Subject: Folding camera quadcopter for the gift range

Hello,

We want a foldable mini camera quadcopter for beginners of 14 and over who fly indoors and carry the craft in a coat pocket. We expect to sell 100,000 a year.

Packed, it must fit a pouch of 120 × 120 × 30 mm, with no propeller or motor outside the outline of the frame. It folds and opens by hand, without tools. Ready to fly, it should stay within 150 × 150 × 55 mm, so that it passes through doorways and between chair legs. No wire may show. Beginners drift as they land: a foot that catches on carpet with 1.5 N sideways, in any direction, must not fold the craft.

The flying mass is 56 g. It runs on one 3.7 V lithium cell, takes 14 W in hover and hovers for 0.11 hours, about six and a half minutes. The cell comes out without tools and charges on our present USB lead, which takes a polarised two-pin plug of 2.0 mm pitch.

The camera sends 0.3 megapixel live video to a phone. Video and control both use the 2.4 GHz band and must reach 30 m. The craft holds its own height, and its lights can be seen from every side in a dim room. One button on top switches it on, and must cut the motors even if the controller hangs.

The craft should cost us no more than 12 dollars to make, without handset and charging lead. Our maker is a moulder of small plastic parts with a hand assembly line. His presses do not fill broad walls thinner than 0.9 mm, and his tools take four slides at most.

Please send us a proposal that we can take to tooling.

Regards,
Purchasing, gift and hobby range

**Design reasoning**

**What 56 grams and 30 millimetres ask for**

At 56 g each of four rotors lifts 14 g. My parts add up to more: 23 g for the frame mouldings, 11.5 for the cell, 6 for boards, lamps and screws, 4 × 5.2 for the pods and 4 × 0.4 for the rotors, or 63 g. I size for that, 16 g a rotor. The other hard load is the caught foot. The packed height of 30 mm decides the layout.

**Which part folds**

Rigid rotors could be squeezed into 120 mm, but the blades would then form the outline and break in the pocket. Arms that swing in plan keep their motors upright, and a pod with foot and propeller is about 46 mm high. That misses 30 mm.

So the frame is a rigid four-pointed star, each point an open loop of two rails, and only the motor pod moves. It hangs between the rails and tips 88° inward. Upright it leans 4.5° outward. Folded, it lies in its loop with the propeller across the arm, beside a flat of the body. The packed craft measures 108 × 108 × 23 mm.

**How long the blades can be**

The hinge lies 53.8 mm from the centre, and the blades 26.45 mm up the pod. Folded, they come to rest 53.8 − 26.45 × sin 83.5° = 27.5 mm from the centre. Neighbouring propellers lie at right angles there, so blades longer than 27.5 mm would cross. Mine end at 26.9 mm, in a pocket behind each waist of the frame.

Moving the hinges out until the frame fills 120 mm would allow blades of about 35 mm, but the craft would then be about 160 mm wide in flight. As drawn it is 133 mm.

**Motors and cell**

Brushless motors would last longer, but each needs a three-phase driver. The 12 dollars decide for coreless brushed motors, 7 × 20 mm, with one transistor each and the propeller pressed straight on the 1 mm shaft. Hover takes about 0.95 A, which at 0.74 N·mm an ampere gives 0.7 N·mm, against a rating of 1.0. I estimate 25 g of thrust at 3.7 V and 1.4 A: 1.6 times the weight, and about 1.3 times on a half-spent cell.

The cell is a 450 mAh pouch rated at 25 C, or 11 A. The motors' current limits add up to 8.5 A with the electronics. The cell, 36 × 25 × 7 mm, lies in a bay in the body's underside, against a foam pad.

**A hinge that also carries wires and clicks**

A solid steel pin would block the motor leads' way through the hinge. Each pod therefore has two moulded trunnions of 3.5 mm, in seats of 3.6 mm formed half in each frame half. One has a 1.6 mm bore, through which two 0.6 mm leads pass. Folding only twists them.

The thrust line crosses the hinge axis, so lift does not fold the pod. A caught foot does try to: 1.5 N at 16 mm is 24 N·mm. Eight separate springs would cost parts and handling, so a leaf moulded in each rail presses a bump on a ramped lobe of the pod. I estimate that the pair lets go at about 27 N·mm. A ledge on each rail is the stop at both ends: its end face takes the pod's base when upright, its top takes the pod when folded.

**Where to part the mouldings**

The frame, cover, door, pods, bases and bezel are injection moulded in ABS. Polycarbonate would be tougher, but it weighs 1.20 against 1.05 g/cm³ and costs more. At 100,000 craft a year, moulds pay for themselves.

The frame's seam runs at hinge height, 16 mm above the ground. Both the bearing seats and the light slots are then open notches in each half and need no slides. Round the body the seam drops to 12.2 mm, so the upper half brings a deck for the boards. The rails' inner walls close right up to this step, since a notch of even 0.8 mm there would show the leads. Walls are mostly 0.9 to 1.1 mm.

The pod splits at the hinge plane. The motor goes in from below, four crush ribs grip it, and posts on the base keep it in. Four vents cool the can and use the four slides allowed.

Propellers are polypropylene, which bends in a knock where ABS would crack. Their edges are 0.2 mm, but most of the blade is 0.8 to 1.0 mm thick in the middle, to help the mould fill. Feet are compression-moulded silicone that snaps into the base. The light windows are milky polycarbonate, and one shape serves both sides of a waist when turned over. The button is red polycarbonate, painted only on top, so that a lamp on the board shines through its rim and symbol.

**Boards, leads and aerials**

The flight board sits on posts under the cover, with the motor drivers, inertial sensor and barometer. Foam over the barometer keeps draughts off it. The button flips a latch that opens the main switch without the controller. The video board is taped to the deck below, so that a fault in one does not scrap both.

Motor and lamp leads run inside the rails to the waists and rise through windows in the deck. Motors have two-pin plugs, lamps four-pin and the video link three-pin, so that a mix-up of two kinds shows at once. A quarter wave at 2.44 GHz is 31 mm. The video aerial lies in a rail of the rear right arm, the control aerial inside the cover's rear left wall, both clear of the cell.

**Building it and opening it again**

Windows with their lamps, the camera in its bezel and the four finished pods are laid in the lower half. The leads are pressed into place, the upper half is closed on them, and eight rail screws and four tip screws go in from below. The video board follows, then the cell's socket goes down through a deck window, and the flight board is screwed down and plugged in. The cover comes with its button and foam, on four screws from below. Cell, door and propellers are last.

The owner opens the door with a thumb on its latch. Propellers pull off. A new motor means taking off the cover and opening the frame.

**Check against the brief**

- Packed size: met, 108 × 108 × 23 mm for a pouch of 120 × 120 × 30, with blades and motors inside the frame's outline.
- Flying size: met, 133 × 133 × 46 mm against 150 × 150 × 55.
- Folding by hand: met. At the pod's top, 24 mm from the hinge, 27 N·mm is a push of about 1.1 N.
- No visible wire: missed. Inside each loop, leads can be glimpsed through the slits of about 0.8 mm beside the leaves. Black film glued inside the rails must cover the slits; it adds handwork, and must leave the leaves free to bend.
- Live video of 0.3 megapixels: the bought camera module has the resolution; the link is to be tested.
- Mass of 56 g: missed, at about 63 g. Walls that the presses can fill are the main reason. I know no cheap way to save 7 g, so I ask the buyer: will 63 g, just over 15 W and 6 minutes do, or should we look for a maker who can fill thinner walls?
- 14 W in hover: narrowly missed. The motors alone take 4 × 0.95 A × 3.7 V = 14.1 W; video and lamps add more than 1 W. A lighter craft would take less, so this hangs on the question about mass.
- 0.11 hours: missed. The motors alone would empty the cell in 0.45 Ah / 3.8 A = 7.1 minutes; with the other loads and a reserve I expect 6 at best. A larger cell would add to a mass that is already too high, so this hangs on the same question.
- Caught foot: to be tested. The margin is thin, 27 against 24 N·mm, and the pod already starts to give at about half of that. The 27 leaves out moulding tolerances and the creep of leaves that are always preloaded. It must be worked out with both; if it falls below 24, the leaves must be thicker or the ramps steeper. The leaves also need a folding endurance test.
- Thrust: to be tested, since these blades are thick for their size.
- 30 m for video and control, and height hold: to be tested.
- Charging lead and cell change: met, with a 2.0 mm plug and a door that needs no tool.
- Lights: two lamps at each of the four waists cover every side. They dim as the cell runs down, so their brightness on a nearly spent cell is to be tested.
- Motor cut-off without the controller: met by the separate latch.
- Walls and slides: met, with broad walls of at least 0.9 mm and four slides for the pod. Only small details and the blades go below 0.9 mm; a trial moulding must show that the blades fill.
- 12 dollars: not costed yet; parts, moulding and handwork must be priced before release. Brushed motors, moulded springs and hinges, and one pod and one window shape for all places serve it.

**What is to be done next**

The model that follows has neither the film nor thinner walls.

1. Get the buyer's answer on mass, power and hover time. It holds up the release, since other walls mean other moulds.
2. Try the film in a sample frame while the pods are folded. This holds up the two frame halves only.
3. Work out the leaves' hold, which holds up the lower frame and the pods, and price the craft, which holds up the release.

design.py (build123d, millimetres) builds the pieces and their assembly, and ends with product, the parts list, where each made piece names the folder of its shop programs. Its other words: bodies: what moves as one, the first standing still; joins: how the copies of a body hold; joints: a tree, each at 0 in the pose drawn; holds_by: the pair that keeps a setting, or hand, or load; stops: copies that meet at the end of a range; followers: pushed along until they touch; cables: drawn only; order: each copy with the way it comes from, and how far; show: about six seconds of the product at work; limbs: a latch, tab or flap that bends as part of its piece; yearly: how many are made in a year; spec: the ratings, loads, sizes and flows of such a product; turn: leaves its place by turning; drives: what moves each axis; tools: tool points with their payload; balances: it walks, flies, swims or balances. Part 1 of 2:

FILE: design.py
"""GTeng a palm-size camera quadcopter whose four motor pods fold into a star frame.

The product's +y is forward. The frame halves, cover, button and door are drawn with their x along the
front right arm. On an arm, r runs outward and t across; at a waist, v runs outward and u across.
"""
import functools
import math

from build123d import *


WALL, RIB = 0.9, 1.2
DRAFT = 1.5  # textured outer faces
RIB_DRAFT = 0.6
ROOT_ROUND = 0.3  # inside corners
ARM_ANGLE = 45

# ---- Star frame
SEAM = 16  # between the halves, along the rails; the pod hinges lie in it
BODY_SEAM = 12.2  # round the body the seam steps down to here
# One rail from waist to tip: outer edge (r, t), inner edge (r, t), outer crease z, ridge's inset from outside,
# top z, ridge's inset from inside, inner crease z, lower crease z, lower chamfer's width, underside z.
RAIL = [
    ((31.8, 25.6), (19.0, 17.5), 22.6, 0.4, 23.1, 0.6, 22.0, 11.5, 1.5, 9.8),
    ((31.8, 22.4), (20.0, 15.6), 23.1, 0.3, 23.5, 0.6, 22.0, 10.2, 0.8, 9.8),
    ((31.8, 20.4), (22.5, 14.4), 22.6, 0.3, 23.5, 2.3, 22.0, 10.6, 0.9, 9.8),
    ((37.9, 14.1), (36.0, 10.0), 20.8, 2.1, 23.2, 2.0, 19.8, 12.1, 1.6, 10.5),
    ((45.5, 11.8), (44.5, 7.2), 20.2, 1.7, 21.8, 1.2, 18.5, 12.0, 1.1, 10.9),
    ((48.5, 10.9), (47.3, 5.5), 19.8, 1.6, 21.2, 0.9, 19.3, 12.0, 1.0, 11.0),
    ((56.0, 8.65), (55.4, 5.5), 19.1, 1.0, 19.9, 0.3, 19.4, 12.0, 0.8, 11.2),
    ((62.5, 6.7), (62.0, 4.8), 18.2, 0.5, 18.8, 0.3, 18.4, 12.0, 0.6, 11.4),
    ((68.5, 4.9), (68.0, 3.2), 17.5, 0.4, 17.9, 0.2, 17.6, 12.0, 0.5, 11.6),
    ((75.1, 1.3), (70.4, 1.2), 16.9, 0.3, 17.3, 0.2, 17.1, 12.6, 0.4, 12.3),
]
HOLLOW_ROWS, CHANNEL_END = 7, 55.3  # the rails are wire channels as far as the hinge
RAIL_ROOF, RAIL_WALL = 1.05, 1.0
WAIST_V = sum(RAIL[0][0]) / math.sqrt(2)
# Squares with cut corners are given in tiers: z, distance to the flats, distance to the cut corners.
BELLY = 6.8
BODY = [(BELLY, 23.2, 27.9), (7.4, 23.8, 28.5), (9.4, 23.85, 28.55), (9.7, 24.15, 28.85), (SEAM, 24.3, 29.0)]
DECK_TOP = 15.8
DECK_T = 1.0
DECK_UNDER = DECK_TOP - DECK_T
BODY_ROOM = [(BELLY + WALL, 22.9, 27.6), (BODY_SEAM, 23.0, 28.0), (DECK_UNDER, 22.95, 27.95)]
POCKET = [(DECK_TOP, 29.2, 38.3), (17, 30.35, 39.35), (25, 30.45, 39.45)]  # takes the tips of the folded blades
POCKET_BACK = [(SEAM, 31.35, 42), (25, 31.5, 42)]
DECK_EDGE = (30.5, 39.3)
LEDGE_TOP, LEDGE_OUT, LEDGE_IN = 16.4, (24.25, 29.5), (23.1, 28.35)  # the rim on the deck that locates the cover
REVEAL_DEEP, REVEAL_HIGH, REVEAL_LONG = 0.35, 0.7, 26
LIGHT_SLOTS = [(10.7, 12.5, 5.6), (14.0, 15.8, 5.1), (17.2, 18.7, 4.3), (20.1, 21.6, 3.6)]  # u from, u to, height
WIRE_WINDOW = (4.2, 19, 26.6)  # half width, v from, v to
DECK_VENT = (17.6, 21.4, -7, 7)  # r from, r to, t from, t to
FORK, FORK_D = [(7.0, 32.3), (8.0, 30.3)], 1.2  # (u, v): two pegs on each side of a waist hold the leads
RAIL_PIN, PIN_D = (58.2, 6.6), 1.2  # (r, t)
PIN_LONG, PIN_PLAY = 1.4, 0.2
HUMP_AT, HUMP_D, HUMP_LONG = (52.6, 7.0, 19.8), 2.4, 2.4  # on each rail, over the hinge

# ---- Screws, all 1.4 mm thread-forming, locked by the friction of the thread that they form
SCREW_D, SCREW_HEAD_D, SCREW_HEAD_H = 1.4, 2.7, 1.16
TIP_SCREW, SHORT_SCREW, LONG_SCREW, RAIL_SCREW = 3.5, 4, 6, 7
PILOT_D, CLEAR_D, WELL_D, BOSS_D = 1.1, 1.6, 2.9, 3.2
PILOT_SPARE = 0.5
ARM_SCREW, ARM_SCREW_Z, ARM_BOSS_D = (46.8, 9.45), 12.2, 2.7  # in both rails, beside the hinge; the leads pass inside its boss
TIP_SCREW_R, TIP_SCREW_Z, TIP_BOSS_D = 72.6, 12.7, 2.5
BODY_SCREW, BODY_SCREW_Z = (11, 19.3), 13.8

# ---- Pod hinge
HINGE_R = 53.8
LEAN = 4.5  # the upright pods stand this far past centre, outward
FOLD = 88
TRUNNION_D, TRUNNION_PLAY, TRUNNION_BORE = 3.5, 0.1, 1.6
TRUNNION_END = 6.9  # the one on +t is hollow
COLLAR_D, COLLAR_END = 5, 5.4
# A ledge on each rail is both stops: its end takes the base's shoulder when upright, its top the pod when folded.
STOP_R, STOP_FROM, STOP_T, STOP_Z, STOP_SLOPE = 48.7, 45.9, 3.5, (11.0, 13.3), 14
SHOULDER_HALF = 4.55
DETENT_R, DETENT_ANGLE = 5.0, 30  # the bump's place about the hinge, above inboard level
DETENT_PRELOAD, DETENT_LIFT = 0.25, 0.4  # of each leaf at a stop, of which the hinge's play takes 0.06, and on the lobe
DETENT_RAMP = 30  # of the ramps and the bump's cone, from the lobe's face
BUMP_D, BUMP_TIP_D = 1.5, 0.7
LOBE_R, LOBE_T = 5.5, 5.25
BUMP_TIP_T = LOBE_T - DETENT_LIFT
LEAF_R, LEAF_T, LEAF_Z, LEAF_SLIT = (47.0, 50.3), (5.6, 6.6), (11.9, 19.3), 0.8
LEAF_SUNK = 0.5  # its root goes on into the floor
LEAF_ROUND, LEAF_CORNER = 0.4, 0.3  # at its root, and up its corners
LEAF_BEND = 5.5  # degrees: the lift of the bump, and 0.2 mm for tolerance

# ---- Coreless motor 7 x 20
MOTOR_D, MOTOR_L, MOTOR_NOSE_D, SHAFT_D, SHAFT_OUT = 7, 20, 2.5, 1.0, 5
MOTOR_FACE = 23.8  # over the hinge axis

# ---- Pod, from the hinge axis, x outboard
POD_TUBE_D = 9.6
POD_RIBS = (5.0, 4.3, 1.5)  # half length, half width and corner cut of the ribbed section
POD_SHOULDER, POD_TOP = 23.5, 24.4
POD_NECK_D, POD_NECK_TOP, POD_MOUTH_D = 7.8, 24.9, 4.6
POD_BORE_D = (7.6, 7.2)  # at the seam, under the lip
CRUSH_RIB = [(4.5, 7.6), (6.5, 6.92), (MOTOR_FACE, 6.8)]  # z, diameter over the crests of four ribs that grip the 7 mm can
VENT_Z, VENT_WIDE = (11.3, 22.8), (2.4, 2.0)  # in the radial faces, in the flanks
EAR_X, EAR_D, EAR_UP, EAR_DOWN = 6.5, 3.4, 6.3, 2.5
BASE = [(0, 4.9, 4.6, 1.8), (-2.5, 4.85, 4.55, 1.8), (-8.5, 4.3, 3.1, 1.0), (-11, 3.5, 2.7, 0.4)]  # z, half length, half width, corner cut
BASE_WALL = 1.0
POST_R, POST_WIDE, POST_ANGLES = (2.5, 3.6), 2.0, (0, 180, 270)  # three posts on the base centre the pod and keep the motor in
POST_PLAY = 0.15
FOOT_D, FOOT_LONG, FOOT_ROUND = 3.4, 5, 0.9
FOOT_SOCKET, FOOT_NECK_D, FOOT_BARB_D, FOOT_BARB_H = 2.0, 2.2, 3.3, 2.0

# ---- Propeller, from the hub's underside
HUB_Z = 25.4
HUB_D, HUB_H, HUB_BORE, HUB_BORE_DEEP = 4.6, 4.4, 1.04, 3.4
HUB_GRIP_D = 0.92  # between three flats in the bore, which crush on the 1 mm motor shaft
BLADE_Z, BLADE_EDGE = 1.05, 0.2
# radius, width in plan, pitch angle, thickness, camber
BLADE = [(1.2, 3.0, 24, 1.3, 0), (5, 4.2, 27, 1.0, 0.15), (9.5, 5.2, 27, 0.95, 0.35), (14, 5.4, 22, 0.9, 0.45),
         (19, 5.3, 16, 0.9, 0.4), (23, 4.8, 14, 0.85, 0.3), (25.7, 3.3, 12, 0.8, 0.15), (26.9, 1.2, 10, 0.6, 0)]
PIP_D, PIP_H, PIP_AT = 1.2, 0.3, (40, 10.6)  # a pip on each anticlockwise blade, and (r, t) under the arms that take them

# ---- Cover and button
BUTTON_HOLE = (7.65, 9.15)
COVER = [(DECK_TOP, 22.95, 28.2), (23.1, 22.75, 28.0), (24.0, 21.6, 26.8), (24.0, 20.3, 25.5),
         (23.2, 19.0, 24.1), (23.2, 18.8, 23.9), (23.6, 18.6, 23.7), (27.6, *BUTTON_HOLE)]
COVER_ROOM = [(DECK_TOP, 22.05, 27.3), (22.7, 21.85, 27.1), (23.1, 21.3, 26.5), (23.1, 20.6, 25.8),
              (22.3, 19.3, 24.4), (22.3, 18.9, 24.0), (26.2, 8.65, 10.15), (25.45, 8.6, 10.1)]
GROOVE_WIDE, GROOVE_DEEP = 0.8, 0.35
BUTTON = [(24.0, 8.4, 9.9), (25.15, 8.35, 9.85), (25.15, 7.4, 8.9), (27.2, 7.35, 8.85), (27.5, 7.05, 8.5)]  # its top lies just under the cover's rim
BUTTON_LIFT = 0.3  # of the flange under the collar, so that no tolerance holds the switch down
BUTTON_ROOM = [(BUTTON[0][0], 6.45, 7.95), (26.5, 6.4, 7.9)]
STEM_D = 2.0
GLOW_RING_D, GLOW_WIDE, GLOW_DEEP = 4.4, 0.6, 0.3  # the lit ring: a groove that is masked from the paint, like the cap's sides
SWITCH, PLUNGER_D, SWITCH_H, BUTTON_TRAVEL = (4.2, 3.2, 1.8), 2.2, 2.5, 0.2

# ---- Camera, from the lens axis and the waist's outer face
LENS_Z = 13.6
BEZEL_HALF, BEZEL_PLAY = 4.3, 0.15
HOOD_Z, HOOD_OUT, HOOD_BULGE, HOOD_BACK = (-0.6, 5.9), 1.0, 0.55, 0.05
BARREL_D, BARREL_OUT = 7.4, 1.8
LENS_RINGS = [(5.8, 0.3), (4.4, 0.6)]  # diameter, depth
LENS_HOLE_D = 3.0
CASE_HALF, CASE_BACK = 3.45, -4.0  # behind the waist's wall the case ends level with the deck, under the folded blades
WING_HALF, WING_Z, WING_THICK = 5.2, (-2.75, 1.15), 1.15
CAMERA, CAMERA_BARREL_D, CAMERA_FRONT = (4.5, 2.4, 4.5), 4.0, 0.2

# ---- Rail lamps
LIGHT_U, LIGHT_H, LIGHT_THICK, LIGHT_PAD = (9.9, 22.2), 6.2, 1.0, 0.7
LAMP, LAMP_U = (3.2, 1.1, 1.6), 14.6

# ---- Cell and its bay, along the front right arm
CELL, CELL_AT, CELL_RIB_Z = (36, 25, 7), (0.7, -1), 9.5  # a 702534 pouch and 2 mm of protection board
CELL_PLAY = 0.5
BAY_A, BAY_HALF = (CELL_AT[0] - CELL[0] / 2 - CELL_PLAY, 20.4), 16.4
DOOR_T, DOOR_END, DOOR_END_HALF, DOOR_LAP, DOOR_PLAY = 1.1, -22.6, 13.5, 1.0, 0.2
DOOR_TAB, TAB_WIDE, TAB_LONG, DOOR_SWING = 15.1, 2.2, 1.4, 20  # both tabs lie beside the cell
GRIP_B, GRIP = 10.9, (1.4, 4.2, 0.9)
# The door's latch is a hairpin spring. A thumb presses its free leg toward the cell, with about 3 N.
LATCH_WIDE, LATCH_T, LATCH_GAP, LATCH_Z, LATCH_BARB = 6, 1.0, 1.5, (4.6, 12.4), 0.6
LATCH_EDGE = BAY_A[0] - 2 * LATCH_T - LATCH_GAP - 2 * DOOR_PLAY  # of the floor, on which the barb lies
TAPE, CELL_PAD, PAD_ROUND = (22, 14, 1), (22, 14, 1.5), 1  # the cell squeezes its pad by a third
CELL_SOCKET, CELL_SOCKET_AT, CELL_PLUG_LONG, CELL_PITCH = (7, 2.8, 5.2), (5.5, 14.75), 5.5, 2.0
SOCKET_PLAY = 0.15  # the socket lies between two ribs, and comes out on its leads to be unplugged
CELL_LEAD_D, CELL_BIGHT_A = 1.6, -8.5  # AWG 22, in silicone
CELL_PADS = [(-1.6, 13.4), (-3.8, 15.0)]  # plus, minus
CELL_NOTCH = (-17, -11, 12.6, 15.8)  # in the deck: it grips both leads, so that no pull reaches their solder

# ---- Boards, in the product's axes
BOARD_T = 0.8
BOARD_Z, BOARD_FLAT, BOARD_CORNER = 19.2, 17.3, 18.5
BOARD_POSTS, BOARD_RESTS = [(14.6, 0), (-14.6, 0)], [(-12, 11), (12, -11), (-6.8, 6.8), (6.8, -6.8)]  # along and across the front right arm
WIFI_X, WIFI_Y = (-8, 8), (-11.5, 16)
WIFI_Z = DECK_TOP + TAPE[2]
WIFI_PADS, WIFI_AERIAL, WIFI_FLEX = [(6.7, -6.5 - 1.5 * k) for k in range(3)], (-6.6, -8.6), (0, 15.2)
RADIO_AERIAL = (-11.2, -4.5)
ACH_PITCH, ACH_DEEP, ACH_H, ACH_SIDE = 1.2, 4.3, 1.4, 1.5  # JST ACH header
PLUG_GRIP = 0.04
MOTOR_U, LAMPS_U, SOCKET_V, LINK_R = 3.85, -2.75, 15.2, 14.0
# The foam hangs by its adhesive face from a ring in the cover. Its bare face lies on the barometer, and lets the air through.
BAROMETER_AT, BAROMETER, BARO_FOAM = (7.8, 7.8), (2.5, 2.0, 0.95), (4, 4, 3)
FOAM_RING_D, FOAM_RING_Z = (4.0, 2.0), 23.1


# ---- Places
def spun(point, angle):
    """A point in plan, turned about the centre."""
    return tuple(Vector(*point).rotate(Axis.Z, angle))[:len(point)]


ARMS = [Rot(0, 0, 90 * k) for k in range(4)]  # in the frame's own axes
WAISTS = [Rot(0, 0, 90 * k - ARM_ANGLE) for k in range(4)]  # the first is the front
FRAME = Rot(0, 0, ARM_ANGLE)
HINGE = Pos(HINGE_R, 0, SEAM) * Rot(0, LEAN, 0)
PODS = [FRAME * arm * HINGE for arm in ARMS]  # front right, front left, rear left, rear right
SIDES = [FRAME * waist for waist in WAISTS]
BODY_SCREWS = [(i * BODY_SCREW[0], j * BODY_SCREW[1]) for i in (1, -1) for j in (1, -1)]
BOTH = (1, -1)
ARM_SCREWS = [arm * Pos(ARM_SCREW[0], side * ARM_SCREW[1]) for arm in ARMS for side in BOTH]
TIP_SCREWS = [arm * Pos(TIP_SCREW_R, 0) for arm in ARMS]
RAIL_PINS = [arm * Pos(RAIL_PIN[0], side * RAIL_PIN[1], SEAM) for arm in ARMS for side in BOTH]
BUMP_AT = (HINGE_R - DETENT_R * math.cos(math.radians(DETENT_ANGLE)), SEAM + DETENT_R * math.sin(math.radians(DETENT_ANGLE)))
BOARD_TOP = BOARD_Z + BOARD_T
DOOR_Z = BELLY - DOOR_T
CAMERA_PLACE = Pos(0, WAIST_V, LENS_Z)
# Plugs on the flight board: each has its mouth toward +y.
MOTOR_SOCKETS = [side * Pos(MOTOR_U, SOCKET_V, BOARD_TOP) for side in SIDES]
LAMP_SOCKETS = [side * Pos(LAMPS_U, SOCKET_V, BOARD_TOP) for side in SIDES]
LINK_SOCKET = FRAME * Rot(0, 0, 180) * Pos(0, LINK_R, BOARD_TOP)
LIGHTS = [side * Pos(0, 0, SEAM) * Rot(0, flip, 0) for side in SIDES for flip in (0, 180)]
BASE_UP = (Align.CENTER, Align.CENTER, Align.MIN)


# ---- Faceted bodies
def faceted(sections, ring=False):
    """A solid with flat facets through sections that have the same number of corners."""
    sections = [[Vector(*p) for p in s] for s in sections]
    facets = [] if ring else [sections[0], sections[-1]]
    for one, two in zip(sections, sections[1:] + sections[:1] * ring):
        for a, b, c, d in zip(one, one[1:] + one[:1], two[1:] + two[:1], two):
            if abs((b - a).cross(c - a).normalized().dot(d - a)) < 1e-8:
                facets.append([a, b, c, d])
            else:
                facets += [[a, b, c], [a, c, d]] if (c - a).length < (d - b).length else [[a, b, d], [b, c, d]]
    solid = Solid(Shell([Face(Wire.make_polygon(f)) for f in facets]))
    return solid.fix().clean()


def cut_square(z, x, y, cut):
    """The corners of a rectangle, x and y from its middle, with its corners cut."""
    return [(x, cut - y, z), (x, y - cut, z), (x - cut, y, z), (cut - x, y, z), (-x, y - cut, z), (-x, cut - y, z), (cut - x, -y, z), (x - cut, -y, z)]


def tier(z, flat, corner):
    return cut_square(z, flat, flat, 2 * flat - corner * math.sqrt(2))


def tiers(rows):
    return faceted([tier(*row) for row in rows])


def lean_in(height, angle=RIB_DRAFT):
    return abs(height) * math.tan(math.radians(angle))


def rib(x0, x1, y0, y1, root, tip, angle=RIB_DRAFT):
    """A drafted block that stands or hangs from z = root."""
    ends = [(root, 0), (tip, lean_in(tip - root, angle))]
    return faceted([[(x0 + d, y0 + d, z), (x1 - d, y0 + d, z), (x1 - d, y1 - d, z), (x0 + d, y1 - d, z)] for z, d in ends])


def boss(diameter, root, tip):
    """A drafted round post of that diameter at its tip."""
    return Solid.make_cone(diameter / 2 + lean_in(tip - root), diameter / 2, abs(tip - root), Plane((0, 0, root), z_dir=(0, 0, tip - root)))


def post(diameter, root, tip):
    """A boss that is blended into the wall on which it stands."""
    way, foot = math.copysign(1, tip - root), diameter / 2 + lean_in(tip - root)
    with BuildPart() as blended:
        with BuildSketch(Plane.XZ):
            with BuildLine():
                side = Polyline((foot + ROOT_ROUND, root), (0, root), (0, tip), (diameter / 2, tip), (foot, root + way * ROOT_ROUND))
                RadiusArc(side @ 1, side @ 0, -way * ROOT_ROUND)
            make_face()
        revolve(axis=Axis.Z)
    return blended.part


def hollow(rows, floor):
    """A room in tiers, with the corners round its floor (0) or its ceiling (-1) rounded."""
    room = tiers(rows)
    return room.fillet(ROOT_ROUND, room.edges().group_by(Axis.Z)[floor])


def pilot(mouth, floor):
    """The cored hole for a thread-forming screw, with its lead-in."""
    plane = Plane((0, 0, mouth), z_dir=(0, 0, floor - mouth))
    return Solid.make_cone(PILOT_D / 2, PILOT_D / 2 - lean_in(floor - mouth), abs(floor - mouth), plane).fuse(Solid.make_cone(PILOT_D / 2 + 0.2, PILOT_D / 2 - 0.1, 0.35, plane))


def both_rails(shape):
    """A feature on an arm's +t side, and its mirror image on the other."""
    return [shape, shape.mirror(Plane.XZ)]


def star(octant):
    """One rail's edge, mirrored and repeated round the four arms."""
    arm = [(r, -t) for r, t in octant] + octant[::-1]
    return [Vector(*p).rotate(Axis.Z, 90 * k) for k in range(4) for p in arm]


def inset(line, i, depth, z):
    """Corner i of a closed line whose sides have moved in by depth."""
    a, b = (line[i] - line[i - 1]).normalized(), (line[(i + 1) % len(line)] - line[i]).normalized()
    p = line[i] + Vector(0, 0, 1).cross(a + b) * (depth / (1 + a.dot(b)))
    return p.X, p.Y, z


@functools.cache
def rail_sections():
    """The sections of all eight rails, outside and inside."""
    outer, inner = star([row[0] for row in RAIL]), star([row[1] for row in RAIL])
    skins, rooms = [], []
    for i, (_, _, crease, ridge_out, top, ridge_in, inner_crease, low, keel, under) in enumerate((RAIL + RAIL[::-1]) * 4):
        def outside(z, wall=0.0):
            return inset(outer, i, wall + lean_in(z - SEAM, DRAFT), z)

        def inside(z, wall=0.0):
            return inset(inner, i, -wall - lean_in(z - SEAM, DRAFT), z)

        ridge = inset(outer, i, ridge_out, top), inset(inner, i, -ridge_in, top)
        gable = (Vector(ridge[0]) + Vector(ridge[1])) / 2 - Vector(0, 0, RAIL_ROOF)
        skins.append([inset(outer, i, keel, under), outside(low), outside(SEAM), outside(crease), *ridge, inside(inner_crease), inside(SEAM), inside(under)])
        floor = under + WALL
        rooms.append([outside(floor, RAIL_WALL + ROOT_ROUND), outside(floor + ROOT_ROUND, RAIL_WALL), outside(SEAM, RAIL_WALL), outside(crease - 0.7, RAIL_WALL), tuple(gable),
                      inside(inner_crease - 0.9, WALL), inside(SEAM, WALL), inside(floor + ROOT_ROUND, WALL), inside(floor, WALL + ROOT_ROUND)])
    return skins, rooms


@functools.cache
def frame_skin():
    """The outside of both frame halves as one solid."""
    with BuildPart() as skin:
        add(faceted(rail_sections()[0], ring=True))
        add(tiers(BODY))
        add(tiers(POCKET), mode=Mode.SUBTRACT)
        r, t, z = HUMP_AT
        with Locations(*[arm * Pos(r, side * t, z) * Rot(90, 0, 0) for arm in ARMS for side in (1, -1)]):
            Cylinder(HUMP_D / 2, HUMP_LONG)
    return skin.part


def cut_at(a, b, axis):
    """Where the line through a and b reaches the end of the wire channel."""
    return tuple(p + (q - p) * (CHANNEL_END - a[axis]) / (b[axis] - a[axis]) for p, q in zip(a, b))


def arm_boss():
    """The column round a rail's screw, tied to the outer wall, on the cap of its head's well."""
    r, t = ARM_SCREW
    column = [Pos(r, t) * boss(ARM_BOSS_D, root, SEAM) for root in (BELLY + 3, RAIL[4][4] + 1)]
    tie = [rib(r - ARM_BOSS_D / 2 + 0.2, r + ARM_BOSS_D / 2 - 0.2, t, t + 3, root, SEAM) for root in (BELLY + 3, RAIL[4][4] + 1)]
    return (Pos(r, t) * boss(WELL_D + 1.3, BELLY + 3, ARM_SCREW_Z + WALL)).fuse(*column, *tie)


@functools.cache
def frame_room():
    """The wire channels in the rails and the room in the body."""
    waist = 2 * len(RAIL)
    sections = rail_sections()[1][waist - HOLLOW_ROWS:waist + HOLLOW_ROWS]
    first, last = ([cut_at(a, b, axis) for a, b in zip(*pair)] for pair, axis in ((sections[:2], 0), (sections[-2:], 1)))
    channel = faceted([first, *sections[1:-1], last])
    with BuildPart() as room:
        with Locations(*ARMS):
            add(channel)
        add(hollow(BODY_ROOM, 0))
        add(tiers(POCKET_BACK), mode=Mode.SUBTRACT)
        add(tiers([(DECK_UNDER, *DECK_EDGE), (SEAM, *DECK_EDGE)]), mode=Mode.SUBTRACT)
        with Locations(*ARMS):
            add(both_rails(arm_boss()), mode=Mode.SUBTRACT)
            add(both_rails(rib(LEAF_R[1], HINGE_R + TRUNNION_D, COLLAR_END, TRUNNION_END, BELLY, 25, 0)), mode=Mode.SUBTRACT)  # the bearing's pad
    return room.part


def above_seam():
    """All that belongs to the upper half."""
    return Solid.make_box(160, 160, 20, Plane((-80, -80, SEAM))).fuse(tiers([(BODY_SEAM, *DECK_EDGE), (SEAM, *DECK_EDGE)]))


def pod_ribs():
    """The ribbed section of a pod."""
    long, wide, cut = POD_RIBS
    taper = lean_in(POD_SHOULDER)
    return faceted([cut_square(0, long, wide, cut), cut_square(POD_SHOULDER, long - taper, wide - taper, cut - taper / 2),
                    cut_square(POD_TOP, long - 0.9, wide - 0.9, cut - 0.4)])


def stop_blocks(low, high):
    """The plan of both stop ledges of an arm, between two heights."""
    (r0, t0), (r1, t1) = RAIL[4][1], RAIL[5][1]
    plan = [(STOP_R, STOP_T), (STOP_R, t1 + WALL / 2), (r1, t1 + WALL / 2), (r0 - 1, t0 + WALL), (STOP_FROM, STOP_T)]
    return [faceted([[(r, side * t, z) for r, t in plan] for z in (low, high)]) for side in (1, -1)]


def stop_ledges():
    folded = HINGE * Rot(0, -FOLD, 0) * pod_ribs()
    root = RAIL[5][1][1] + WALL / 2
    undersides = [Plane((0, side * root, STOP_Z[0]), z_dir=Vector(0, 0, 1).rotate(Axis.X, -side * STOP_SLOPE)) for side in (1, -1)]
    return [block.split(under) - folded for block, under in zip(stop_blocks(*STOP_Z), undersides)]


def hinge_seats():
    """Both plain bearings of a pod, half in each frame half."""
    return [Solid.make_cylinder((TRUNNION_D + TRUNNION_PLAY) / 2, TRUNNION_END + 0.2 - COLLAR_D, Plane((HINGE_R, way * COLLAR_D, SEAM), z_dir=(0, way, 0)))
            for way in (1, -1)]


def light_face(u, depth):
    """The point at u that lies depth behind the outer face of the rail, at the light slots."""
    edge = [Vector(*spun(row[0], ARM_ANGLE)) for row in RAIL[2:5]]
    a, b = edge[:2] if u < edge[1].X else edge[1:]
    way = (b - a).normalized()
    return u, a.Y + (u - a.X) * way.Y / way.X - depth / way.X


def light_slots():
    """The eight slots of one waist."""
    slots = [rib(u0, u1, light_face(u0, WALL + 0.4)[1], light_face(u1, -0.5)[1], SEAM - high / 2, SEAM + high / 2, 0) for u0, u1, high in LIGHT_SLOTS]
    return slots + [slot.mirror(Plane.YZ) for slot in slots]


def bezel_notch():
    half = BEZEL_HALF + BEZEL_PLAY
    return rib(-half, half, WAIST_V + CASE_BACK - BEZEL_PLAY, WAIST_V + 2, BELLY + 2, LENS_Z + CASE_HALF + BEZEL_PLAY, 0)


def deck_openings():
    """The windows through which the leads rise to the boards, and the vents of the cell's bay."""
    half, v0, v1 = WIRE_WINDOW
    window = rib(-half, half, v0, v1, DECK_UNDER - 0.5, DECK_TOP + 0.5, 0)
    vent, notch = (rib(*plan, DECK_UNDER, DECK_TOP + 0.5, 0) for plan in (DECK_VENT, CELL_NOTCH))
    return [waist * window for waist in WAISTS] + [arm * vent for arm in ARMS] + [notch]


def post_pilots():
    return [Pos(*at) * pilot(BOARD_Z, BOARD_TOP - SHORT_SCREW - PILOT_SPARE) for at in BOARD_POSTS]


def make_upper_frame():
    with BuildPart() as upper:
        add(frame_skin())
        add(above_seam(), mode=Mode.INTERSECT)
        add(frame_room(), mode=Mode.SUBTRACT)
        add(tiers([(DECK_TOP, *LEDGE_OUT), (LEDGE_TOP, *LEDGE_OUT)]).cut(tiers([(DECK_TOP, *LEDGE_IN), (LEDGE_TOP, *LEDGE_IN)])))
        with Locations(*BOARD_POSTS):
            add(post(BOSS_D, DECK_TOP, BOARD_Z))
        with Locations(*BOARD_RESTS):
            add(post(1.6, DECK_TOP, BOARD_Z))
        add(post_pilots(), mode=Mode.SUBTRACT)
        # ribs under the deck: on both sides of the cell, at its end, and outside its socket
        cell_end, cell_side = CELL_AT[0] + CELL[0] / 2 + CELL_PLAY, CELL_AT[1] - CELL[1] / 2 - CELL_PLAY
        inner, outer = (CELL_SOCKET_AT[1] + side * (CELL_SOCKET[1] / 2 + SOCKET_PLAY) for side in (-1, 1))
        add(rib(-2, 12, inner - RIB, inner, DECK_UNDER, CELL_RIB_Z))
        add([rib(a - 2, a + 2, cell_side - RIB, cell_side, DECK_UNDER, CELL_RIB_Z) for a in (-7, 7)])
        add(rib(cell_end, cell_end + RIB, -12, -8, DECK_UNDER, CELL_RIB_Z))
        add(rib(2, 8, outer, outer + RIB, DECK_UNDER, CELL_RIB_Z))
        add(deck_openings(), mode=Mode.SUBTRACT)
        with Locations(*[(*at, DECK_UNDER) for at in BODY_SCREWS]):
            Cylinder(CLEAR_D / 2, DECK_T, align=BASE_UP, mode=Mode.SUBTRACT)
        with Locations(*WAISTS):
            add(light_slots(), mode=Mode.SUBTRACT)
        add(WAISTS[0] * bezel_notch(), mode=Mode.SUBTRACT)
        with Locations(*ARMS):
            add(hinge_seats(), mode=Mode.SUBTRACT)
            add(both_rails(rib(LEAF_R[0] - 0.3, LEAF_R[1] + 0.3, BUMP_TIP_T, LEAF_T[1] + 0.8, SEAM, LEAF_Z[1] + 0.25)), mode=Mode.SUBTRACT)
            add(rib(BODY[-1][1] - REVEAL_DEEP - 0.1, BODY[-1][1] + 1, -REVEAL_LONG / 2, REVEAL_LONG / 2, BODY_SEAM, BODY_SEAM + REVEAL_HIGH, 0), mode=Mode.SUBTRACT)
        with Locations(*ARM_SCREWS):
            add(pilot(SEAM, ARM_SCREW_Z + RAIL_SCREW + PILOT_SPARE), mode=Mode.SUBTRACT)
        with Locations(*TIP_SCREWS):
            add(boss(TIP_BOSS_D, SEAM, TIP_SCREW_Z + WALL))
            add(pilot(TIP_SCREW_Z + WALL, TIP_SCREW_Z + TIP_SCREW + PILOT_SPARE), mode=Mode.SUBTRACT)
        with Locations(*RAIL_PINS):
            add(Solid.make_cone(PIN_D / 2, PIN_D / 2 - 0.05, PIN_LONG, Plane((0, 0, 0), z_dir=(0, 0, -1))))
    return upper.part


def detent_leaf():
    """A leaf that stands on the rail's floor, with the bump that clicks past the pod's lobe. It is drawn as moulded: its preload into the ramp."""
    (r0, r1), (t0, t1), (root, tip) = LEAF_R, LEAF_T, LEAF_Z
    foot, middle, reach = root - LEAF_SUNK, (t0 + t1) / 2, LEAF_ROUND + 0.1
    ends = [(foot, 0), (tip, lean_in(tip - foot))]
    with BuildPart() as leaf:
        add(rib(r0, r1, t0, t1, foot, tip))
        corners = leaf.edges().group_by(Axis.Z)[1]
        fillet([e for e in corners if e.center().X < STOP_R or e.center().Y > middle], LEAF_CORNER)
        add(rib(r0 - reach, r1 + reach, t0 - reach, t1 + reach, root, foot, 0))  # the floor, into which it is blended
        fillet(leaf.faces().filter_by(Plane.XY).sort_by(Axis.Z)[1].inner_wires()[0].edges(), LEAF_ROUND)
        # Beyond the ledge the floor ends at the rail's inner face.
        add(rib(STOP_R, r1 + reach, t0 - reach, RAIL[5][1][1] + lean_in(SEAM - foot, DRAFT), foot, tip, 0), mode=Mode.SUBTRACT)
        # Over the ledge its face leans back, for the core; under the bump it leans forward, for the cavity.
        add(faceted([[(STOP_R, t0 - d, z), (r1 - d, t0 - d, z), (r1 - d, middle, z), (STOP_R, middle, z)] for z, d in ends]))
    with BuildPart() as bump:
        with BuildSketch(Plane((BUMP_AT[0], t0, BUMP_AT[1]), z_dir=(0, -1, 0))):
            Circle(BUMP_D / 2)
        extrude(amount=t0 - BUMP_TIP_T)
        tip_face, flank = bump.faces().sort_by(Axis.Y)[0], (BUMP_D - BUMP_TIP_D) / 2
        chamfer(tip_face.edges(), flank, flank * math.tan(math.radians(DETENT_RAMP)), reference=tip_face)
    return leaf.part + bump.part


def screw_wells():
    """The recesses under the lower half in which the screw heads lie."""
    wells = [place * boss(WELL_D, BELLY + 3, ARM_SCREW_Z) for place in ARM_SCREWS]
    wells += [place * boss(WELL_D, BELLY + 3, TIP_SCREW_Z) for place in TIP_SCREWS]
    return wells + [Pos(*at) * boss(WELL_D, BELLY, BODY_SCREW_Z) for at in BODY_SCREWS]


def pip(root, tip):
    """The dot that pairs the anticlockwise propellers with their arms."""
    return Solid.make_cone(PIP_D / 2, PIP_D / 2 - 0.2, abs(tip - root), Plane((0, 0, root), z_dir=(0, 0, tip - root)))


def make_lower_frame():
    floor, latch_half = BELLY + WALL, LATCH_WIDE / 2 + 2 * DOOR_PLAY
    with BuildPart() as lower:
        add(frame_skin())
        add(above_seam(), mode=Mode.SUBTRACT)
        add(frame_room(), mode=Mode.SUBTRACT)
        with Locations(*BODY_SCREWS):
            add(post(WELL_D + 1.7, floor, DECK_UNDER))
        with Locations(*WAISTS):
            with Locations(*[(side * u, v) for u, v in FORK for side in BOTH]):
                add(boss(FORK_D, RAIL[1][-1] + WALL / 2, DECK_UNDER - 0.2))
            add(light_slots(), mode=Mode.SUBTRACT)
        # the bay: its opening, the notch for the door's latch, and a wall for the cell's end on each side of that
        add(rib(*BAY_A, -BAY_HALF, BAY_HALF, BELLY, floor, 0), mode=Mode.SUBTRACT)
        add(rib(LATCH_EDGE, BAY_A[0], -latch_half, latch_half, BELLY, floor, 0), mode=Mode.SUBTRACT)
        add([rib(BAY_A[0] - WALL, BAY_A[0], b - 2, b + 2, floor, 11) for b in (-9, 8)])
        add(WAISTS[0] * bezel_notch(), mode=Mode.SUBTRACT)
        add(screw_wells(), mode=Mode.SUBTRACT)
        with Locations(*TIP_SCREWS):
            add(boss(TIP_BOSS_D + PIN_PLAY, SEAM, TIP_SCREW_Z + WALL), mode=Mode.SUBTRACT)
        with Locations(*ARM_SCREWS):
            add(boss(CLEAR_D, SEAM, ARM_SCREW_Z), mode=Mode.SUBTRACT)
        with Locations(*[place * Pos(0, 0, SEAM) for place in TIP_SCREWS], *[Pos(*at, DECK_UNDER) for at in BODY_SCREWS]):
            Hole(CLEAR_D / 2, SEAM - ARM_SCREW_Z)
        with Locations(*ARMS):
            add(hinge_seats(), mode=Mode.SUBTRACT)
            add(stop_ledges())
            add(both_rails(rib(LEAF_R[0] - LEAF_SLIT, LEAF_R[1] + LEAF_SLIT, BUMP_TIP_T, LEAF_T[1] + LEAF_SLIT, LEAF_Z[0], SEAM, -RIB_DRAFT)), mode=Mode.SUBTRACT)
            add(both_rails(detent_leaf()))
        with Locations(*RAIL_PINS):
            Hole((PIN_D + PIN_PLAY) / 2, PIN_LONG + 0.4)
        with Locations(*[arm * Pos(*PIP_AT) for arm in ARMS[0::2]]):
            add(pip(RAIL[4][-1], RAIL[3][-1] - PIP_H / 2))
    return lower.part


def make_top_cover():
    with BuildPart() as cover:
        add(tiers(COVER))
        add(cover_room(), mode=Mode.SUBTRACT)
        for foot, head in zip(tier(*COVER[-2]), tier(*COVER[-1])):  # a groove down each ridge of the roof
            way = Vector(head) - Vector(foot)
            with BuildSketch(Plane(Vector(foot) - way * 0.02, x_dir=Vector(0, 0, 1).cross(way), z_dir=way)):
                Polygon((0, -GROOVE_DEEP), (GROOVE_WIDE, GROOVE_DEEP), (-GROOVE_WIDE, GROOVE_DEEP), align=None)
            extrude(amount=way.length * 1.06, mode=Mode.SUBTRACT)
        add(tiers([(COVER_ROOM[-1][0] - 1, *BUTTON_HOLE), (COVER[-1][0] + 1, *BUTTON_HOLE)]), mode=Mode.SUBTRACT)
        with Locations(*BODY_SCREWS):
            add(pilot(DECK_TOP, BODY_SCREW_Z + LONG_SCREW + 1.8), mode=Mode.SUBTRACT)
    return cover.part


def cover_room():
    """The hollow of the cover, less the collar round the button, the foam's ring and four bosses that are tied to the wall."""
    with BuildPart() as room:
        add(tiers(COVER_ROOM[:-1]))
        add(tiers(COVER_ROOM[-2:]), mode=Mode.SUBTRACT)
        with Locations(spun(BAROMETER_AT, -ARM_ANGLE)):
            add(boss(FOAM_RING_D[0], COVER[-1][0], FOAM_RING_Z) - boss(FOAM_RING_D[1], FOAM_RING_Z, COVER[-1][0]), mode=Mode.SUBTRACT)
        for x, y in BODY_SCREWS:
            add(Pos(x, y) * boss(BOSS_D - 0.2, COVER[2][0], DECK_TOP), mode=Mode.SUBTRACT)
            add(rib(x - 0.45, x + 0.45, *sorted((y, y * 1.2)), COVER[2][0], DECK_TOP), mode=Mode.SUBTRACT)
    return room.part


def make_button():
    top = BUTTON[-1][0]
    with BuildPart() as button:
        add(tiers(BUTTON))
        add(hollow(BUTTON_ROOM, -1), mode=Mode.SUBTRACT)
        add(post(STEM_D, BUTTON_ROOM[-1][0], BOARD_TOP + SWITCH_H))
        with BuildSketch(Plane.XY.offset(top).rotated((0, 0, -ARM_ANGLE))):
            Circle(GLOW_RING_D / 2)
            Circle(GLOW_RING_D / 2 - GLOW_WIDE, mode=Mode.SUBTRACT)
            with Locations((0, GLOW_RING_D / 3)):
                Rectangle(3 * GLOW_WIDE, GLOW_RING_D / 2, mode=Mode.SUBTRACT)
                Rectangle(GLOW_WIDE, GLOW_RING_D / 2)
        extrude(amount=-GLOW_DEEP, mode=Mode.SUBTRACT)
    return button.part


def latch_legs():
    """Along the door: both faces of the latch's rooted leg, then both faces of its free leg."""
    root = BAY_A[0] - DOOR_PLAY
    return root, root - LATCH_T, root - LATCH_T - LATCH_GAP, root - 2 * LATCH_T - LATCH_GAP


def make_battery_door():
    end, half = BAY_A[1] - DOOR_PLAY, BAY_HALF + DOOR_LAP
    hook = BELLY + WALL + 0.1
    (front, back, inside, outside), (thumb, bend) = latch_legs(), LATCH_Z
    lean, barb = lean_in(bend - thumb), LATCH_EDGE - LATCH_BARB
    with BuildPart() as door:
        with BuildSketch(Plane.XY.offset(DOOR_Z)):
            Polygon((end, -half), (end, half), (BAY_A[0] - DOOR_LAP, half), (DOOR_END, DOOR_END_HALF),
                    (DOOR_END, -DOOR_END_HALF), (BAY_A[0] - DOOR_LAP, -half), align=None)
            with Locations((back, 0)):
                Rectangle(back - DOOR_END, LATCH_WIDE + 2 * WALL + 0.2, align=(Align.MAX, Align.CENTER), mode=Mode.SUBTRACT)
        extrude(amount=DOOR_T)
        with BuildSketch(Plane.XZ):
            with BuildLine():
                rooted = Polyline((front - lean, bend), (front, BELLY), (back, BELLY), (back - lean, bend))
                free = Polyline((inside + lean, bend), (inside, thumb), (outside + lean / 2, thumb), (outside, hook), (barb, hook),
                                (barb, hook + 0.3), (outside + lean / 2, hook + 1.8), (outside + lean, bend))
                ThreePointArc(rooted @ 1, ((back + inside) / 2, bend + LATCH_GAP / 2 - lean), free @ 0)
                ThreePointArc(free @ 1, ((back + inside) / 2, bend + LATCH_GAP / 2 + LATCH_T - lean), rooted @ 0)
            make_face()
        extrude(amount=LATCH_WIDE / 2, both=True)
        add(both_rails(rib(-6, 0, BAY_HALF - DOOR_PLAY - RIB, BAY_HALF - DOOR_PLAY, BELLY, BELLY + 0.6)))  # two lips guide it in the opening
        add(both_rails(rib(DOOR_END, DOOR_END + GRIP[0], GRIP_B - GRIP[1] / 2, GRIP_B + GRIP[1] / 2, DOOR_Z, DOOR_Z - GRIP[2], 10)))
        a, b = CELL_SOCKET_AT  # a rib keeps the cell's socket in its slot
        add(rib(a - CELL_SOCKET[0] / 2, a + CELL_SOCKET[0] / 2, b - RIB / 2, b + RIB / 2, BELLY, CELL_RIB_Z))
        for side in BOTH:  # two tabs hook over the floor
            with BuildSketch(Plane.XZ.offset(side * DOOR_TAB)):
                Polygon((end - RIB, BELLY), (end, BELLY), (end, hook), (end + TAB_LONG - 0.4, hook), (end + TAB_LONG, hook + 0.3),
                        (end + TAB_LONG, hook + RIB), (end - RIB, hook + RIB), align=None)
            extrude(amount=TAB_WIDE / 2, both=True)
    return door.part


# ---- Pod
def trunnion_half(side):
    """The half of both trunnions and their collars that lies above (1) or below (-1) the pod's seam."""
    with BuildPart() as half:
        with BuildSketch(Plane.XZ):
            Circle(COLLAR_D / 2)
        extrude(amount=COLLAR_END, both=True)
        with BuildSketch(Plane.XZ):
            Circle(TRUNNION_D / 2)
        extrude(amount=TRUNNION_END, both=True)
        split(bisect_by=Plane.XY, keep=Keep.TOP if side > 0 else Keep.BOTTOM)
    return half.part


def lead_way():
    """The bore of the hollow trunnion, flared where the leads enter it."""
    flare = Solid.make_cone(TRUNNION_BORE / 2 + 0.9, TRUNNION_BORE / 2, 1.5, Plane((0, 2.9, 0), z_dir=(0, 1, 0)))
    return Solid.make_cylinder(TRUNNION_BORE / 2, TRUNNION_END, Plane((0, 3, 0), z_dir=(0, 1, 0))).fuse(flare)


def pod_bore():
    """The motor's room, less the crush ribs between the vents."""
    with BuildPart() as bore:
        Cone(POD_BORE_D[0] / 2, POD_BORE_D[1] / 2, MOTOR_FACE, align=BASE_UP)
        with PolarLocations(0, 4, 45):
            add(faceted([[(d / 2, 0, z), (d / 2 + 0.5, -0.5, z), (d / 2 + 0.5, 0.5, z)] for z, d in CRUSH_RIB]), mode=Mode.SUBTRACT)
    return bore.part


def pod_vents():
    """Four slots that cool the can: outboard, +t, inboard, -t."""
    return [Rot(0, 0, 90 * k) * rib(MOTOR_D / 2 - 0.6, 30, -VENT_WIDE[k % 2] / 2, VENT_WIDE[k % 2] / 2, *VENT_Z, 0) for k in range(4)]


def ear_pilots():
    return [Pos(x, 0) * pilot(0, LONG_SCREW - EAR_DOWN + 1.8) for x in (EAR_X, -EAR_X)]


def detent_lobe():
    """The lobe on the pod's +t flank, with a ramp for the bump at each end of the fold."""
    upright, slope = 180 - DETENT_ANGLE + LEAN, math.tan(math.radians(DETENT_RAMP))
    edge = BUMP_TIP_D / 2 + (DETENT_LIFT - DETENT_PRELOAD) / slope  # of the lobe's face, from the bump's centre
    with BuildPart() as lobe:
        with BuildSketch(Plane.XZ.offset(-LOBE_T)):
            with BuildLine():
                arc = CenterArc((0, 0), LOBE_R, upright - FOLD, FOLD)
                Polyline(arc @ 1, (0, 0), arc @ 0)
            make_face()
        extrude(amount=LOBE_T - 2)
        for angle, turn in ((upright, -1), (upright - FOLD, 1)):
            across = Vector(1, 0, 0).rotate(Axis.Y, -angle - 90 * turn)
            split(bisect_by=Plane(across * edge + Vector(0, LOBE_T, 0), z_dir=across * slope - Vector(0, 1, 0)))
    return lobe.part


def make_motor_pod():
    taper = lean_in(POD_SHOULDER)
    with BuildPart() as pod:
        with BuildSketch(Plane.XZ):
            Polygon((0, 0), (POD_TUBE_D / 2, 0), (POD_TUBE_D / 2 - taper, POD_SHOULDER), (POD_NECK_D / 2 + 0.2, POD_TOP - 0.15),
                    (POD_NECK_D / 2 - 0.2, POD_NECK_TOP), (0, POD_NECK_TOP), align=None)
        revolve(axis=Axis.Z)
        add(pod_ribs())
        with BuildSketch():  # the two screw columns
            SlotCenterToCenter(2 * EAR_X, EAR_D)
        extrude(amount=EAR_UP, taper=RIB_DRAFT)
        fillet([e for e in pod.edges().filter_by_position(Axis.Z, EAR_UP - 0.01, EAR_UP + 0.01) if abs(e.center().Y) > 1.5 or abs(e.center().X) > EAR_X], 0.5)
        add(trunnion_half(1))
        add(both_rails(detent_lobe()))
        add(pod_bore(), mode=Mode.SUBTRACT)
        with Locations((0, 0, POD_NECK_TOP)):
            Hole(POD_MOUTH_D / 2, 2 * WALL)
        add([*pod_vents(), *ear_pilots(), lead_way()], mode=Mode.SUBTRACT)
    return pod.part


def base_room():
    """The hollow of the base, less the roots of its posts."""
    rows = [*BASE[:2], (BASE[-1][0] + FOOT_SOCKET + WALL, 4.3, 3.15, 1.0)]
    room = faceted([cut_square(z, x - BASE_WALL, y - BASE_WALL, max(cut - 0.6, 0.3)) for z, x, y, cut in rows])
    root = rib(POST_R[0] - 0.12, 6, -POST_WIDE / 2 - 0.12, POST_WIDE / 2 + 0.12, BASE[-1][0], 0, math.degrees(math.atan(0.12 / -BASE[-1][0])))
    return room.cut(*(Rot(0, 0, angle) * root for angle in POST_ANGLES))


def base_shoulder():
    """It squares the base's inboard corners, with a face that stands plumb against the ledges when the pod is upright."""
    face, deep = (STOP_R - HINGE_R) / math.cos(math.radians(LEAN)), SEAM - STOP_Z[0] + 0.4
    ends = [(0, face, SHOULDER_HALF), (-deep, face + lean_in(deep, LEAN), SHOULDER_HALF - lean_in(deep))]
    return faceted([[(x, -t, z), (-COLLAR_D / 2 + 0.5, -t, z), (-COLLAR_D / 2 + 0.5, t, z), (x, t, z)] for z, x, t in ends])


def make_pod_base():
    with BuildPart() as base:
        add(faceted([cut_square(*row) for row in BASE]))
        with BuildSketch(Plane.XY.offset(-EAR_DOWN)):
            SlotCenterToCenter(2 * EAR_X, EAR_D)
        extrude(amount=EAR_DOWN)
        add(trunnion_half(-1))
        add(base_shoulder())
        add([base_room(), lead_way()], mode=Mode.SUBTRACT)
        with Locations(*[Rot(0, 0, angle) for angle in POST_ANGLES]):
            add(rib(*POST_R, -POST_WIDE / 2, POST_WIDE / 2, 0, MOTOR_FACE - MOTOR_L - POST_PLAY))
        with Locations((0, 0, BASE[-1][0])):
            add(boss(FOOT_D, 0, FOOT_SOCKET), mode=Mode.SUBTRACT)
            Cylinder(FOOT_NECK_D / 2, FOOT_SOCKET + WALL, align=BASE_UP, mode=Mode.SUBTRACT)
            with Locations((0, 0, FOOT_SOCKET)):  # the barb's lead-in
                Cone(FOOT_NECK_D / 2 + 0.3, FOOT_NECK_D / 2, 0.3, align=BASE_UP, mode=Mode.SUBTRACT)
        with Locations((EAR_X, 0, 0), (-EAR_X, 0, 0)):
            Hole(CLEAR_D / 2, EAR_DOWN)
    return base.part


def make_foot():
    barb = FOOT_SOCKET + WALL
    with BuildPart() as foot:
        with BuildSketch(Plane.XZ) as half:
            Polygon((0, -FOOT_LONG), (FOOT_D / 2, -FOOT_LONG), (FOOT_D / 2, FOOT_SOCKET), (FOOT_NECK_D / 2, FOOT_SOCKET), (FOOT_NECK_D / 2, barb),
                    (FOOT_BARB_D / 2, barb), (FOOT_BARB_D / 2, barb + 0.6), (0.7, barb + FOOT_BARB_H), (0, barb + FOOT_BARB_H), align=None)
            fillet(half.vertices().group_by(Axis.Y)[0].sort_by(Axis.X)[-1], FOOT_ROUND)
        revolve(axis=Axis.Z)
    return foot.part


def blade_line(row, hand, lift):
    """Trailing edge, middle and leading edge of a blade section, lift (0 to 1) through its thickness."""
    radius, wide, pitch, thick, camber = row
    rise, edge = wide / 2 * math.tan(math.radians(pitch)), BLADE_Z + (lift - 0.5) * BLADE_EDGE
    return [(-hand * wide / 2, radius, edge - rise), (0, radius, BLADE_Z + camber + (lift - 0.5) * thick), (hand * wide / 2, radius, edge + rise)]


def propeller(hand):
    """hand: 1 turns clockwise seen from above, -1 anticlockwise."""
    sections = []
    for row in BLADE:
        under, over = blade_line(row, hand, 0), blade_line(row, hand, 1)
        sections.append(Wire([Edge.make_spline(under), Edge.make_line(under[2], over[2]), Edge.make_spline(over[::-1]), Edge.make_line(over[0], under[0])]))
    with BuildPart() as prop:
        with BuildSketch(Plane.XZ):
            with BuildLine():
                side = Polyline((0, HUB_H), (0, 0), (HUB_D / 2, 0), (HUB_D / 2, HUB_H - HUB_D / 2))
                RadiusArc(side @ 1, side @ 0, -HUB_D / 2)
            make_face()
        revolve(axis=Axis.Z)
        with PolarLocations(0, 2):
            add(Solid.make_loft(sections))
            if hand < 0:
                root, top = (blade_line(BLADE[1], hand, lift)[1] for lift in (0.5, 1))
                add(Pos(*root[:2]) * pip(root[2], top[2] + PIP_H))
        with BuildSketch():
            Circle(HUB_BORE / 2)
            RegularPolygon(HUB_GRIP_D / 2, 3, major_radius=False, mode=Mode.INTERSECT)
        extrude(amount=HUB_BORE_DEEP, mode=Mode.SUBTRACT)
        Cone(HUB_GRIP_D / 2 + 0.4, HUB_GRIP_D / 2, 0.4, align=BASE_UP, mode=Mode.SUBTRACT)
    return prop.part


def make_propeller_cw():
    return propeller(1)


def make_propeller_ccw():
    return propeller(-1)


# ---- Camera and lights
def camera_pocket():
    wide, deep, _ = CAMERA
    case = rib(-wide / 2 - 0.05, wide / 2 + 0.05, CASE_BACK, CASE_BACK + deep, -wide / 2 - 0.05, wide / 2 + 0.05, 0)
    return case.fuse(Solid.make_cylinder(CAMERA_BARREL_D / 2 + 0.1, CAMERA_FRONT - CASE_BACK, Plane((0, CASE_BACK, 0), z_dir=(0, 1, 0))))

def make_camera_bezel():
    with BuildPart() as bezel:
        with BuildSketch(Plane.XY.offset(HOOD_Z[0])):
            with BuildLine():
                back = Polyline((BEZEL_HALF, HOOD_OUT), (BEZEL_HALF, HOOD_BACK), (-BEZEL_HALF, HOOD_BACK), (-BEZEL_HALF, HOOD_OUT))
                ThreePointArc(back @ 1, (0, HOOD_OUT + HOOD_BULGE), back @ 0)
            make_face()
        extrude(amount=HOOD_Z[1] - HOOD_Z[0])
        with BuildSketch(Plane.XZ.offset(-BARREL_OUT)):
            Circle(BARREL_D / 2)
        extrude(amount=BARREL_OUT - HOOD_BACK)
        chamfer(bezel.faces().sort_by(Axis.Y)[-1].edges(), 0.15)
        with BuildSketch(Plane.XZ.offset(-HOOD_BACK)):  # the camera's case
            Rectangle(2 * BEZEL_HALF, 2 * CASE_HALF)
        extrude(amount=HOOD_BACK - CASE_BACK, taper=RIB_DRAFT)
        add(rib(-WING_HALF, WING_HALF, CASE_BACK, CASE_BACK + WING_THICK, *WING_Z, 0))  # wings, trapped between the frame halves
        add(camera_pocket(), mode=Mode.SUBTRACT)
        add(rib(-BEZEL_HALF, BEZEL_HALF, CASE_BACK, CASE_BACK + CAMERA[1], DECK_TOP - LENS_Z, CASE_HALF, 0), mode=Mode.SUBTRACT)
        for diameter, depth in [*LENS_RINGS, (LENS_HOLE_D, BARREL_OUT)]:
            with BuildSketch(Plane.XZ.offset(-BARREL_OUT)):
                Circle(diameter / 2)
            extrude(amount=depth, mode=Mode.SUBTRACT)
    return bezel.part


def make_camera():
    wide, deep, high = CAMERA
    with BuildPart() as camera:
        with Locations((0, CASE_BACK + deep / 2, 0)):
            Box(wide, deep, high)
        with BuildSketch(Plane.XZ.offset(-CAMERA_FRONT)):
            Circle(CAMERA_BARREL_D / 2)
        extrude(amount=CAMERA_FRONT - CASE_BACK - deep)
        with BuildSketch(Plane.XZ.offset(-CAMERA_FRONT)):
            Circle(LENS_HOLE_D / 2 - 0.2)
        extrude(amount=-0.6, taper=25)
    return camera.part


LIGHT_BACK = RAIL_WALL + lean_in(LIGHT_H / 2, DRAFT) + LIGHT_THICK
LAMP_PLACE = Pos(LAMP_U, light_face(LAMP_U, LIGHT_BACK)[1] - LAMP[1] / 2, 0)


def make_light_window():
    """A diffuser behind four slots; turned over, it serves the other side of the waist."""
    front = LIGHT_BACK - LIGHT_THICK
    outer = star([row[0] for row in RAIL])
    knee = [spun(inset(outer, 2 * len(RAIL) - 4, depth, 0)[:2], ARM_ANGLE) for depth in (front, LIGHT_BACK)]
    with BuildPart() as window:
        with BuildSketch():
            Polygon(light_face(LIGHT_U[0], LIGHT_BACK), knee[1], light_face(LIGHT_U[1], LIGHT_BACK),
                    light_face(LIGHT_U[1], front), knee[0], light_face(LIGHT_U[0], front), align=None)
        extrude(amount=LIGHT_H / 2, both=True)
        for u0, u1, high in LIGHT_SLOTS:  # a pad in each slot
            with BuildSketch():
                Polygon(light_face(u0 + 0.1, front + 0.3), light_face(u1 - 0.1, front + 0.3),
                        light_face(u1 - 0.1, front - LIGHT_PAD), light_face(u0 + 0.1, front - LIGHT_PAD), align=None)
            extrude(amount=high / 2 - 0.1, both=True)
        with Locations(LAMP_PLACE):  # two cheeks hold the lamp
            with GridLocations(LAMP[0] + 0.9, 1, 2, 1):
                with Locations((0, 0.3, 0)):
                    Box(0.8, LAMP[1] + 0.2, LAMP[2])
    return window.part


def make_lamp():
    with BuildPart() as lamp:
        Box(*LAMP)
        chamfer(lamp.edges().filter_by(Axis.Z).group_by(Axis.Y)[-1], 0.3)
    return lamp.part


# ---- Boards and pads
def flight_outline():
    return [spun(p[:2], ARM_ANGLE) for p in tier(0, BOARD_FLAT, BOARD_CORNER)]


def make_flight_board():
    with BuildPart() as board:
        with BuildSketch():
            Polygon(*flight_outline(), align=None)
            with Locations(*[spun(at, ARM_ANGLE) for at in BOARD_POSTS]):
                Circle(CLEAR_D / 2, mode=Mode.SUBTRACT)
        extrude(amount=BOARD_T)
    return board.part


def wifi_outline():
    (x0, x1), (y0, y1) = WIFI_X, WIFI_Y
    return [(x0, y0), (x1, y0), (x1, y1), (x0, y1)]


def make_wifi_board():
    with BuildPart() as board:
        with BuildSketch():
            Polygon(*wifi_outline(), align=None)
        extrude(amount=BOARD_T)
    return board.part


def foam(long, wide, thick):
    with BuildPart() as pad:
        with BuildSketch():
            RectangleRounded(long, wide, PAD_ROUND)
        extrude(amount=thick)
    return pad.part


def make_foam_tape():
    return foam(*TAPE)


def make_cell_pad():
    return foam(*CELL_PAD)


def make_barometer_foam():
    return foam(*BARO_FOAM)


# ---- Bought parts
def make_motor_can():
    with BuildPart() as can:
        with Locations((0, 0, -MOTOR_L / 2)):
            Cylinder(MOTOR_D / 2, MOTOR_L)
        fillet(can.edges().group_by(Axis.Z)[-1], 0.4)
        with Locations((0, 0, 0.2)):
            Cylinder(MOTOR_NOSE_D / 2, 0.6)
        with Locations((0, 0, -MOTOR_L)):
            Cylinder(MOTOR_D / 2 - 0.5, 0.8, mode=Mode.SUBTRACT)  # the brush cap lies 0.4 inside the rim
        with Locations((0, 0, 0.5)):
            Hole(SHAFT_D / 2 + 0.03, MOTOR_L - 1.5)
    return can.part


def make_motor_shaft():
    with BuildPart() as shaft:
        with Locations((0, 0, SHAFT_OUT)):
            Cylinder(SHAFT_D / 2, SHAFT_OUT + MOTOR_L - 3, align=(Align.CENTER, Align.CENTER, Align.MAX))
        chamfer(shaft.edges().group_by(Axis.Z)[-1], 0.1)
    return shaft.part


def screw(length):
    with BuildPart() as part:
        with BuildSketch(Plane.XZ):
            Polygon((0, -length), (0.15, -length), (SCREW_D / 2, 0.8 * SCREW_D - length), (SCREW_D / 2, 0), (SCREW_HEAD_D / 2, 0),
                    (SCREW_HEAD_D / 2, 0.67), (0.95, SCREW_HEAD_H), (0, SCREW_HEAD_H), align=None)
        revolve(axis=Axis.Z)
        with Locations((0, 0, SCREW_HEAD_H)):
            Box(1.5, 0.35, 1.2, mode=Mode.SUBTRACT)
            Box(0.35, 1.5, 1.2, mode=Mode.SUBTRACT)
    return part.part


def make_tip_screw():
    return screw(TIP_SCREW)


def make_rail_screw():
    return screw(RAIL_SCREW)


def make_short_screw():
    return screw(SHORT_SCREW)


def make_long_screw():
    return screw(LONG_SCREW)


def make_switch_body():
    with BuildPart() as body:
        Box(*SWITCH, align=BASE_UP)
        with Locations((0, 0, SWITCH[2])):
            Hole(PLUNGER_D / 2 + 0.03, 0.7 + BUTTON_TRAVEL)
    return body.part


def make_switch_plunger():
    with BuildPart() as plunger:
        with Locations((0, 0, SWITCH[2] - 0.7)):
            Cylinder(PLUNGER_D / 2, SWITCH_H - SWITCH[2] + 0.7, align=BASE_UP)
    return plunger.part


def make_barometer():
    with BuildPart() as sensor:
        Box(*BAROMETER, align=BASE_UP)
        with Locations((0.6, 0.4, BAROMETER[2])):
            Hole(0.15, 0.3)  # its vent
    return sensor.part


def ach_plug(pins, tight=PLUG_GRIP):
    with BuildPart() as plug:
        with Locations((0, 0.7, 0.2)):
            Box(pins * ACH_PITCH + 0.4 + tight, ACH_DEEP, ACH_H - 0.2, align=BASE_UP)
        with Locations((pins * ACH_PITCH / 2 + 0.2, -0.6, 0.2)):  # its key
            Box(0.6, 1.0, ACH_H - 0.2, align=BASE_UP)
    return plug.part


def ach_header(pins):
    with BuildPart() as header:
        Box((pins - 1) * ACH_PITCH + 2 * ACH_SIDE, ACH_DEEP, ACH_H, align=BASE_UP)
        add(ach_plug(pins, 0), mode=Mode.SUBTRACT)
    return header.part


def make_two_pin_header():
    return ach_header(2)


def make_two_pin_plug():
    return ach_plug(2)


def make_three_pin_header():
    return ach_header(3)


def make_three_pin_plug():
    return ach_plug(3)


def make_four_pin_header():
    return ach_header(4)


def make_four_pin_plug():
    return ach_plug(4)


def make_cell():
    with BuildPart() as cell:
        Box(*CELL, align=BASE_UP)
        fillet(cell.edges().filter_by(Axis.X), 0.3 * CELL[2])
    return cell.part


def cell_plug(tight):
    long, thick, wide = CELL_SOCKET
    with BuildPart() as plug:
        with Locations(((long + CELL_PLUG_LONG) / 2, 0, 0)):
            Box(CELL_PLUG_LONG, thick, wide - 0.4)
        with Locations((long / 2 - 1.75, 0, 0)):
            Box(3.5, thick - 1 + tight, wide - 1.2 + tight)
        chamfer(plug.edges().filter_by(Axis.X).group_by(Axis.X)[0].group_by(Axis.Z)[-1], 0.5)  # polarised
    return plug.part


def make_cell_plug():
    return cell_plug(PLUG_GRIP)


def make_cell_socket():
    with BuildPart() as socket:
        Box(*CELL_SOCKET)
        add(cell_plug(0), mode=Mode.SUBTRACT)
    return socket.part
